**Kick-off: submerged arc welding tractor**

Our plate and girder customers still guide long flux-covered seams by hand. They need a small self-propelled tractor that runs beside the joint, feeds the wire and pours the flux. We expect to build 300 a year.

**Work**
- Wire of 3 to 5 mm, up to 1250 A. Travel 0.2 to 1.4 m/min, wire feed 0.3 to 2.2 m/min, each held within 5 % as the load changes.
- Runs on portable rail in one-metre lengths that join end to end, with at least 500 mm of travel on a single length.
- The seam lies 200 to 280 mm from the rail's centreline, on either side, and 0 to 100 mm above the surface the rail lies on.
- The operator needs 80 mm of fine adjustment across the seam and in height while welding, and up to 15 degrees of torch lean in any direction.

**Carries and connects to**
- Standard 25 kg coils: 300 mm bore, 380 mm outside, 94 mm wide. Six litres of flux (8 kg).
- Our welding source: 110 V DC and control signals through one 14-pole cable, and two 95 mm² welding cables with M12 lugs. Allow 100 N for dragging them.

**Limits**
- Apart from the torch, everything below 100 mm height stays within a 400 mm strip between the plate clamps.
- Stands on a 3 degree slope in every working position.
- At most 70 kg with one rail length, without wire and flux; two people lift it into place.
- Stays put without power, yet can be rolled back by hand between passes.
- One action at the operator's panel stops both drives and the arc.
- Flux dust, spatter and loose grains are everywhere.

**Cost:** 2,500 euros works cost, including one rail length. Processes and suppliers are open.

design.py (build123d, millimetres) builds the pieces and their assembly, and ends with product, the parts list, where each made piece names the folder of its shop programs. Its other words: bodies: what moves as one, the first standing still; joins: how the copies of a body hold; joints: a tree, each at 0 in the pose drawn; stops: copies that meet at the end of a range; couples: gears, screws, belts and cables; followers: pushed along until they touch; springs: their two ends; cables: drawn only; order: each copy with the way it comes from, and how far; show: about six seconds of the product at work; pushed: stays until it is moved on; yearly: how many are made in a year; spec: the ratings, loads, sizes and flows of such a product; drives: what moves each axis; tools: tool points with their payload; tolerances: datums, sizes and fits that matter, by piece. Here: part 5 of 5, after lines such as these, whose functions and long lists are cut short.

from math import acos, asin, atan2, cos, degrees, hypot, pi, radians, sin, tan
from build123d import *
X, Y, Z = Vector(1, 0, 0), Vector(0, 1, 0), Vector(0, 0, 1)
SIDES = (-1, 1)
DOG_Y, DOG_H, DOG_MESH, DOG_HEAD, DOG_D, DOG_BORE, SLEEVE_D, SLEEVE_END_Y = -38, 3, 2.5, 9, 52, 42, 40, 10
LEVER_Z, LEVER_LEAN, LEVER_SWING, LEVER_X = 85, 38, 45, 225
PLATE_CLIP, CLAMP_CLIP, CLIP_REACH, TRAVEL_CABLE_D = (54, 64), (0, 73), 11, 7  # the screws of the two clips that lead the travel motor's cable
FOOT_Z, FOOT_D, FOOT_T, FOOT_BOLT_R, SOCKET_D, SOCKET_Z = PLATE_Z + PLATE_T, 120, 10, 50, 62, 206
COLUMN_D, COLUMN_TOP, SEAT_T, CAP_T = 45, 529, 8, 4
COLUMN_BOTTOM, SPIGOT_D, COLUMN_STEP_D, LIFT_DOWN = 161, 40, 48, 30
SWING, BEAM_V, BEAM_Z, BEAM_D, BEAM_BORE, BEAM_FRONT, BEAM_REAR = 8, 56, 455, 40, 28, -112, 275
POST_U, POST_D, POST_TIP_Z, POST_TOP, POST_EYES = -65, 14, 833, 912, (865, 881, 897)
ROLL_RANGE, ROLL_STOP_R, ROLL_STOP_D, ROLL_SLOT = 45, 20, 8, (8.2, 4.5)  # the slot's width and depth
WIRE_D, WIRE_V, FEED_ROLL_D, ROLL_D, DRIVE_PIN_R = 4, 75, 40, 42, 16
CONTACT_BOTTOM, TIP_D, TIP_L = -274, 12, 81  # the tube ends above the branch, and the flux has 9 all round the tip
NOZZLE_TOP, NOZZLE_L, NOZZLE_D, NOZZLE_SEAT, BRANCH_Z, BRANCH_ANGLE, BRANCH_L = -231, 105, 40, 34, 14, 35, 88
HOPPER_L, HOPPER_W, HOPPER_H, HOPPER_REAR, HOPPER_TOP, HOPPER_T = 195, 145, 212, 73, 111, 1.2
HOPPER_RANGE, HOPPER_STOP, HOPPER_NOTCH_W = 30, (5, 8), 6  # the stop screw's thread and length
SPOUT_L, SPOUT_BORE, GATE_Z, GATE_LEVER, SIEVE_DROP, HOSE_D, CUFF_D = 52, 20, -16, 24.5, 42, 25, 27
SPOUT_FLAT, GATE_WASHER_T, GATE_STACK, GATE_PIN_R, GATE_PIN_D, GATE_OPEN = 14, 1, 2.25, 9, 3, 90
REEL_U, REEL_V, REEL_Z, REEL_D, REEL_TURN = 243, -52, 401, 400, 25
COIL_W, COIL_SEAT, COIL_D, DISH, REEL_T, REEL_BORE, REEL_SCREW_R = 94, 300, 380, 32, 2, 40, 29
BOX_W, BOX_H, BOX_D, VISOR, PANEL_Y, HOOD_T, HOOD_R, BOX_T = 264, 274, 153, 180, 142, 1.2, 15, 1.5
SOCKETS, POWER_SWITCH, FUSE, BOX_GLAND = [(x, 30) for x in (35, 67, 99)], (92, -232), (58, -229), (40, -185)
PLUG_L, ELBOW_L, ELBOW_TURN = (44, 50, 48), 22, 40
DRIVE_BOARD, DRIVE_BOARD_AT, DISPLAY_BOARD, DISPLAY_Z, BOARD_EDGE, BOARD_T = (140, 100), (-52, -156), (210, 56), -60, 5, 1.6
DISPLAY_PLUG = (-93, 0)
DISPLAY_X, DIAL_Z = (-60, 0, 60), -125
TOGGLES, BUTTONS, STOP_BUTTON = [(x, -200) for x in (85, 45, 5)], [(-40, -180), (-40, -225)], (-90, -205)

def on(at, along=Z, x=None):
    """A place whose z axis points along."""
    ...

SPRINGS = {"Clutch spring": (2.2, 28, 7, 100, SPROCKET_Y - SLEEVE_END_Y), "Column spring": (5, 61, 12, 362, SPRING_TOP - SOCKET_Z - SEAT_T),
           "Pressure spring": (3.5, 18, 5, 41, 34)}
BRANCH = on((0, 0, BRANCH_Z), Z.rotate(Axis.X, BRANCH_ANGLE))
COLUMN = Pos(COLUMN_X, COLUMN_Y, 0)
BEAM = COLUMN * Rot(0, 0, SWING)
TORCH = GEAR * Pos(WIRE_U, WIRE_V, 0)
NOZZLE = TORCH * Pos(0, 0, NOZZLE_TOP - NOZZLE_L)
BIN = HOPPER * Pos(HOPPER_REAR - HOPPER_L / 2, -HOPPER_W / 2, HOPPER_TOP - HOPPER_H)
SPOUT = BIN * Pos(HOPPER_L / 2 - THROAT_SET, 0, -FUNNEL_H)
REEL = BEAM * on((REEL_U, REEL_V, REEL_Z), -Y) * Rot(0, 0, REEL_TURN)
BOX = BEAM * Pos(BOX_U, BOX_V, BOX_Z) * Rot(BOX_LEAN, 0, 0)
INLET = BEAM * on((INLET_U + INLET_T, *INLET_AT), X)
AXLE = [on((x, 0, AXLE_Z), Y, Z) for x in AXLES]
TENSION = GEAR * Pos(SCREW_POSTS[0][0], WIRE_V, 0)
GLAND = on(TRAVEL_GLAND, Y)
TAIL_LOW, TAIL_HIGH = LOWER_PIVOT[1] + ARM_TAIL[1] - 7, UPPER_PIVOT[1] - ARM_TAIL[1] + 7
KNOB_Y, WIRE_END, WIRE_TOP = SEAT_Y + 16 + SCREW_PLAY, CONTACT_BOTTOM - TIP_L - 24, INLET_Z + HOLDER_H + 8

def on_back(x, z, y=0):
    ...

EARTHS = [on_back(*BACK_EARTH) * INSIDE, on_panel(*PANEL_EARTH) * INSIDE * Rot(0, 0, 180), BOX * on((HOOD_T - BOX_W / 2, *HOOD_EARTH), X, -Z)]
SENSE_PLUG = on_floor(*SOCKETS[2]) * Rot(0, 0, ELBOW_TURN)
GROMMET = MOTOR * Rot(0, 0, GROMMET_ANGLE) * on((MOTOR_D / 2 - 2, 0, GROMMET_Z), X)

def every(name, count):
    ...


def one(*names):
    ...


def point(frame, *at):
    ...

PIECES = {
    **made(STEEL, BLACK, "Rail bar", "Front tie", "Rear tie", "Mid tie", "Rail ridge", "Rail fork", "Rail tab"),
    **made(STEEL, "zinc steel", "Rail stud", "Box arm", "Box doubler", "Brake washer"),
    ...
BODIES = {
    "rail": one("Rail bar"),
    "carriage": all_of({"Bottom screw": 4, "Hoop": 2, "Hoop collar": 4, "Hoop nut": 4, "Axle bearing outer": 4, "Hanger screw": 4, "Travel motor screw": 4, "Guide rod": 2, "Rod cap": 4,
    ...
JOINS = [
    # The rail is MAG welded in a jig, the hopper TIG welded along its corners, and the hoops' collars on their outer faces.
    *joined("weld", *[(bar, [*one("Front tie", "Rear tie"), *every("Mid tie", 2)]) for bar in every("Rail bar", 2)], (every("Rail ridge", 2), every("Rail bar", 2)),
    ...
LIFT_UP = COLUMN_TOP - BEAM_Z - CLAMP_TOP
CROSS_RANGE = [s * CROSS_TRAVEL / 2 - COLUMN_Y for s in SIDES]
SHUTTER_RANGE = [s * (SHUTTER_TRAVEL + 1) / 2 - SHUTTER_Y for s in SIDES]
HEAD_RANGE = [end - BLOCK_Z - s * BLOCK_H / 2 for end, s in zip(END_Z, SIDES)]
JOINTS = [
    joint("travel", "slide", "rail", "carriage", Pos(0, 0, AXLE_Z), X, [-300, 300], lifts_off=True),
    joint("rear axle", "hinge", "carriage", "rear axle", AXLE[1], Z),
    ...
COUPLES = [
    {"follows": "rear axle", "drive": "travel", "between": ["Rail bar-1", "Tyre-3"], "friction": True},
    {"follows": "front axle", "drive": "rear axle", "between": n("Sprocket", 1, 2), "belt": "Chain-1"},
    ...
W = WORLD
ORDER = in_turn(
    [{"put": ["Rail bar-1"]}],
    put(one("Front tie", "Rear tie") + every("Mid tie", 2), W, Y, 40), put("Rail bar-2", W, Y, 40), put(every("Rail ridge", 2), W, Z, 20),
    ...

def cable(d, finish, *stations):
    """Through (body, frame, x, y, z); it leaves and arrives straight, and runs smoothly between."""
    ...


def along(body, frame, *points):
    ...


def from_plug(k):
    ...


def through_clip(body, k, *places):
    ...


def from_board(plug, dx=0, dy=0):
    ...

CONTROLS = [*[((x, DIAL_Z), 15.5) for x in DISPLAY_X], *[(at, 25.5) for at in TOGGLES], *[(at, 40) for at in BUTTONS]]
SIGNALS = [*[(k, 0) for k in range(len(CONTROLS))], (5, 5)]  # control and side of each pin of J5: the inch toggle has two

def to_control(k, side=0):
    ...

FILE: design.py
RUBBER, LEAD = "black rubber", "red plastic"
# Supply, all from the welding source through the control socket, the gland, a 3.15 A fuse, the power toggle and the emergency stop:
#   110 V DC, 3 A: drive board J1. One converter gives 12 V, 0.5 A, of which 0.35 are used; from that a switching regulator gives 5 V, 0.5 A
#   to display board (0.4 A), controller and dials, and loses 0.2 W.
#   Feed motor, 110 V 1 A (2 A peak): chopper Q1 and relay K1, J2, the 4-pole GX20 socket, cable 8 mm.
#   Travel motor, 110 V 0.4 A (0.8 A peak): chopper Q2 and relay K2, J3, the 3-pole GX16 socket, cable 7 mm.
#   Both speeds are held and shown from the back voltage: the board measures the 110 V rail, each armature and each motor's current.
#   Arc voltage sense: the M8 bolt of the current clamp, cable 5 mm, the 2-pole GX12 socket, J4.
#   Dials, toggles (direction, dry run, wire up and down), start and stop: J5, with 5 V and ground looped through. Display board: J6, ribbon.
#   Weld on and set point to the source, and from it the welding current as its own sensor measures it: J7.
#   The emergency stop cuts the 110 V rail and, by its second contact, the line that tells the source to weld.
#   Earth: from the control cable to a stud on the box's back, and from there to studs on panel and hood and through their sockets to both motors.
#   Welding current, 1250 A: two 95 mm2 cables of the source on the M12 lug bolt, strapped to the cable bar; they are not fitted. The source ties the rail's return to the work, which closes the sense circuit.
CABLES = [
    cable(WIRE_D, "copper", *along("torch", TORCH, (0, 0, WIRE_TOP), (1, 0, WIRE_TOP + 20)),
          *along("beam", BEAM, (-252, 127, 690), (-218, 115, 769), (-168, 95, 835), (-100, 67, 877), (POST_U, BEAM_V, POST_EYES[1]), (-30, 46, 884), (37, 38, 877), (105, 25, 852), (236, -3, 759),
                 (347, -30, 642), (400, -50, 556), (REEL_U + COIL_D / 2 - 4, -68, REEL_Z + 50))),
    cable(HOSE_D, RUBBER, *along("hopper", SPOUT, (0, 0, -SPOUT_L - 1), (0, 3, -SPOUT_L - 16)), *along("torch", NOZZLE * BRANCH, (0, 0, BRANCH_L + 85), (0, 0, BRANCH_L + 28))),
    cable(8, RUBBER, *from_plug(1), *along("beam", BEAM, (385, 206, 226), (350, 190, 206), (285, 164, 210), (205, 135, 270), (150, 128, 420), (90, 70, 525), (20, 42, 556), (-65, 36, 552)),
          *along("slide frame", BEAM, (-112, 6, 540), (-150, 0, 512)), *along("head", BEAM, (-182, 2, 470), (-215, 2, 455), (-238, 4, 490), (-222, 4, 545), (-180, 14, 605), (-168, 20, 650)),
          *along("head", GROMMET, (0, 0, 24), (0, 0, 0))),
    # Clipped under the cross clamp and on the slide plate, it comes down beside the column, inside the reel's sweep, with slack for swing and lift, and stays under the reel from there to the gland
    cable(TRAVEL_CABLE_D, RUBBER, *from_plug(0), *along("beam", BEAM, (355, 200, 230), (300, 168, 222), (225, 122, 268), (170, 96, 365), (95, 70, 414)), *through_clip("beam", 1, 14, -14),
          *along("beam", BEAM, (-52, 66, 392)), *along("column", COLUMN, (-72, 78, 300), (-88, 94, 215), (-62, 86, 158), (5, 75, 150)), *through_clip("column", 0, -14, 14),
          *along("column", COLUMN, (96, 96, 147), (84, 160, 146)), *along("carriage", GLAND, (-62, -9, 62), (-30, -4, 76), (0, 0, 50), (0, 0, 25), (0, 0, -12)), *along("carriage", W, (95, 62, 132))),
    cable(5, RUBBER, *along("beam", SENSE_PLUG, (-ELBOW_L, 0, PLUG_L[2]), (-ELBOW_L - 25, 0, PLUG_L[2])), *along("beam", BEAM, (320, 200, 250), (220, 150, 280), (158, 140, 420), (95, 78, 518), (20, 50, 548), (-65, 41, 542)),
          *along("slide frame", BEAM, (-96, 6, 515), (-108, 0, 420), (-135, 4, 330), (-175, 50, 300)), *along("torch", TORCH, (40, -42, -168), (-5, -34, -184), (-17, -24, -184))),
    cable(10, RUBBER, *along("beam", INLET, (0, 0, -26), (0, 0, -50), (0, 35, -85), (-10, 80, -70), (-42, 88, -25)), *along("beam", on_back(*BOX_GLAND), (0, 0, 40), (0, 0, 22), (0, 0, -14))),
    *[cable(3, LEAD, *along("beam", BOX, *points)) for points in (
        [(BOX_GLAND[0], 14, BOX_GLAND[1]), (44, 45, -195), (FUSE[0], 46, FUSE[1]), (FUSE[0], 32, FUSE[1])],
        [(FUSE[0] + 2, 32, FUSE[1]), (66, 44, -229), (84, 40, -232), (POWER_SWITCH[0] - 6, 25.5, POWER_SWITCH[1])],
        [(POWER_SWITCH[0] + 6, 25.5, POWER_SWITCH[1]), (80, 62, -245), (-60, 70, -225), (STOP_BUTTON[0] + 4, PANEL_Y - 45, STOP_BUTTON[1])])],
    cable(3, LEAD, *from_board("J1", 0, -3.8), *along("beam", BOX, (-100, 78, -195), (STOP_BUTTON[0] - 4, PANEL_Y - 45, STOP_BUTTON[1]))),
    cable(3, "blue plastic", *from_board("J1", 0, 3.8), *along("beam", BOX, (-30, 56, -165), (34, 34, -183), (BOX_GLAND[0] - 2, 14, BOX_GLAND[1]))),
    *[cable(4, "grey plastic", *from_board(plug), *along("beam", BOX, (socket[0] - 8, 54, -240), (socket[0], socket[1] + 4, -252), (*socket, -BOX_H + 10))) for plug, socket in zip(("J3", "J2", "J4"), SOCKETS)],
    cable(1.5, "grey plastic", *from_board("J6"), *along("beam", BOX, (-DISPLAY_PLUG[0] - 8, 90, DISPLAY_Z - 15), (-DISPLAY_PLUG[0], PANEL_Y - 20, DISPLAY_Z))),
    cable(3, "grey plastic", *from_board("J7"), *along("beam", BOX, (28, 46, -178), (BOX_GLAND[0], 30, BOX_GLAND[1] + 3), (BOX_GLAND[0], 14, BOX_GLAND[1] + 2))),
    cable(1.6, "orange plastic", *from_board("J7", 0, -3.75), *along("beam", BOX, (-60, 66, -185), (STOP_BUTTON[0], 80, STOP_BUTTON[1] + 6), (STOP_BUTTON[0], PANEL_Y - 45, STOP_BUTTON[1] + 6))),
    cable(1.6, "orange plastic", *along("beam", BOX, (STOP_BUTTON[0], PANEL_Y - 45, STOP_BUTTON[1] - 6), (STOP_BUTTON[0], 76, STOP_BUTTON[1] - 6), (10, 58, -205), (BOX_GLAND[0] - 2, 30, BOX_GLAND[1] - 3),
                                        (BOX_GLAND[0] - 1, 14, BOX_GLAND[1] - 2))),
    *[cable(2.5, "#b4c818 plastic", *along("beam", EARTHS[0], (12, 0, 2), (22, 0, 10)), *rest) for rest in (
        along("beam", BOX, (22, 34, -212), (BOX_GLAND[0] + 1, 28, BOX_GLAND[1] - 4), (BOX_GLAND[0] + 1, 14, BOX_GLAND[1] - 2)),
        along("beam", BOX, (40, 70, -225), (70, 104, -165)) + along("beam", EARTHS[1], (22, 0, 10), (12, 0, 2)),
        along("beam", BOX, (-10, 44, -255), (-70, 62, -258)) + along("beam", EARTHS[2], (26, 0, 12), (12, 0, 2)),
        *[along("beam", BOX, (socket[0] - 16, socket[1] - 2, -248), (socket[0] - 3, socket[1], -BOX_H + 10)) for socket in SOCKETS[:2]])],
    *[cable(1.6, "white plastic", *from_board("J5", 2.5 * pin - 12.5), *to_control(*signal)) for pin, signal in enumerate(SIGNALS)],
    *[wire for pin, count, side, colour in ((9, len(DISPLAY_X), 5, LEAD), (10, len(CONTROLS), -5, "black plastic")) for wire in
      [cable(1.6, colour, *from_board("J5", 2.5 * pin - 12.5), *to_control(0, side)), *[cable(1.6, colour, *to_control(k - 1, side)[::-1], *to_control(k, side)) for k in range(1, count)]]],
]


def spring(name, start, end, frame):
    return {"copy": f"{name}-1", "from": [start, point(frame, 0, 0, 0)], "to": [end, point(frame, 0, 0, SPRINGS[name][4])]}


product = {
    "name": "Submerged arc welding tractor",
    "yearly": 300,
    "pieces": PIECES,
    "bodies": BODIES,
    "joins": JOINS,
    "joints": JOINTS,
    "couples": COUPLES,
    "followers": [{"joint": "dog sleeve", "between": one("Dog sleeve", "Crank pin"), "toward": -1},
                  {"joint": "shutter", "between": one("Slot shutter", "Saddle"), "pushed": True}],
    "stops": [{"joint": "clutch", "at": 0, "between": one("Clutch crank", "Crank stop")},
              {"joint": "clutch", "at": LEVER_SWING, "between": one("Clutch crank", "Crank stop")},
              *[{"joint": "column slide", "at": at, "between": one("Saddle", "Housing")} for at in CROSS_RANGE],
              *[{"joint": "shutter", "at": at, "between": one("Slot shutter", "Shutter pin")} for at in SHUTTER_RANGE],
              {"joint": "beam.slide", "at": -LIFT_DOWN, "between": one("Upper seat", "Column")},
              {"joint": "beam.slide", "at": LIFT_UP, "between": ["Cross clamp-1", "Column washer-2"]},
              *[{"joint": "head roll", "at": s * ROLL_RANGE, "between": one("Roll stop", "Swivel disc")} for s in SIDES],
              *[{"joint": "hopper swivel", "at": s * HOPPER_RANGE, "between": one("Hopper stop", "Hopper rod")} for s in SIDES],
              *[{"joint": "flux gate", "at": at, "between": one("Gate spindle", "Gate stop")} for at in (0, GATE_OPEN)],
              *[{"joint": "head slide", "at": at, "between": ["Slide block-1", end]} for at, end in zip(HEAD_RANGE, every("Slide end", 2))]],
    "springs": [spring("Clutch spring", "dog sleeve", "rear axle", AXLE[1] * Pos(0, 0, SLEEVE_END_Y)),
                spring("Column spring", "column", "beam", COLUMN * Pos(0, 0, SOCKET_Z + SEAT_T)),
                spring("Pressure spring", "pressure arm", "torch", TENSION * on((0, 0, TAIL_LOW), -Z))],
    "drives": [{"joint": "travel", "by": one("Travel motor", "Travel motor shaft"), "rated": 260, "peak": 500, "speed": 25, "brake": True},
               {"joint": "wire feed", "by": one("Feed motor stator", "Feed motor rotor"), "rated": 12, "peak": 24, "speed": 120, "brake": True}],
    "tools": [{"on": "Contact tip-1", "at": point(TORCH, 0, 0, CONTACT_BOTTOM - TIP_L), "payload_kg": 0},
              {"on": "Reel hub-1", "at": point(REEL, 0, 0, 0), "payload_kg": 25},
              {"on": "Hopper rod-1", "at": point(BIN, 0, 0, HOPPER_H / 3), "payload_kg": 8}],  # 6 litres of flux
    "cables": CABLES,
    "tolerances": {"together": [["Gearbox", "Gearbox lid"]]},  # the lid's two dowel holes are reamed to the box's, with the lid screwed on
    "order": ORDER,
    "show": [{"move": {"beam.turn": -35, "cross screw": -4500, "travel": 200}, "seconds": 1.5},
             {"move": {"head screw": 6000, "flux gate": GATE_OPEN}, "seconds": 1},
             {"move": {"travel": -200, "wire feed": 60, "reel": -20}, "seconds": 2.5, "steady": True},
             {"move": {"head screw": 0, "beam.slide": LIFT_UP, "flux gate": 0, "head roll": 25, "torch tilt": 21, "hopper swivel": 14}, "seconds": 1.5}],
    "spec": {"grams": 60000, "volts": 110},
}
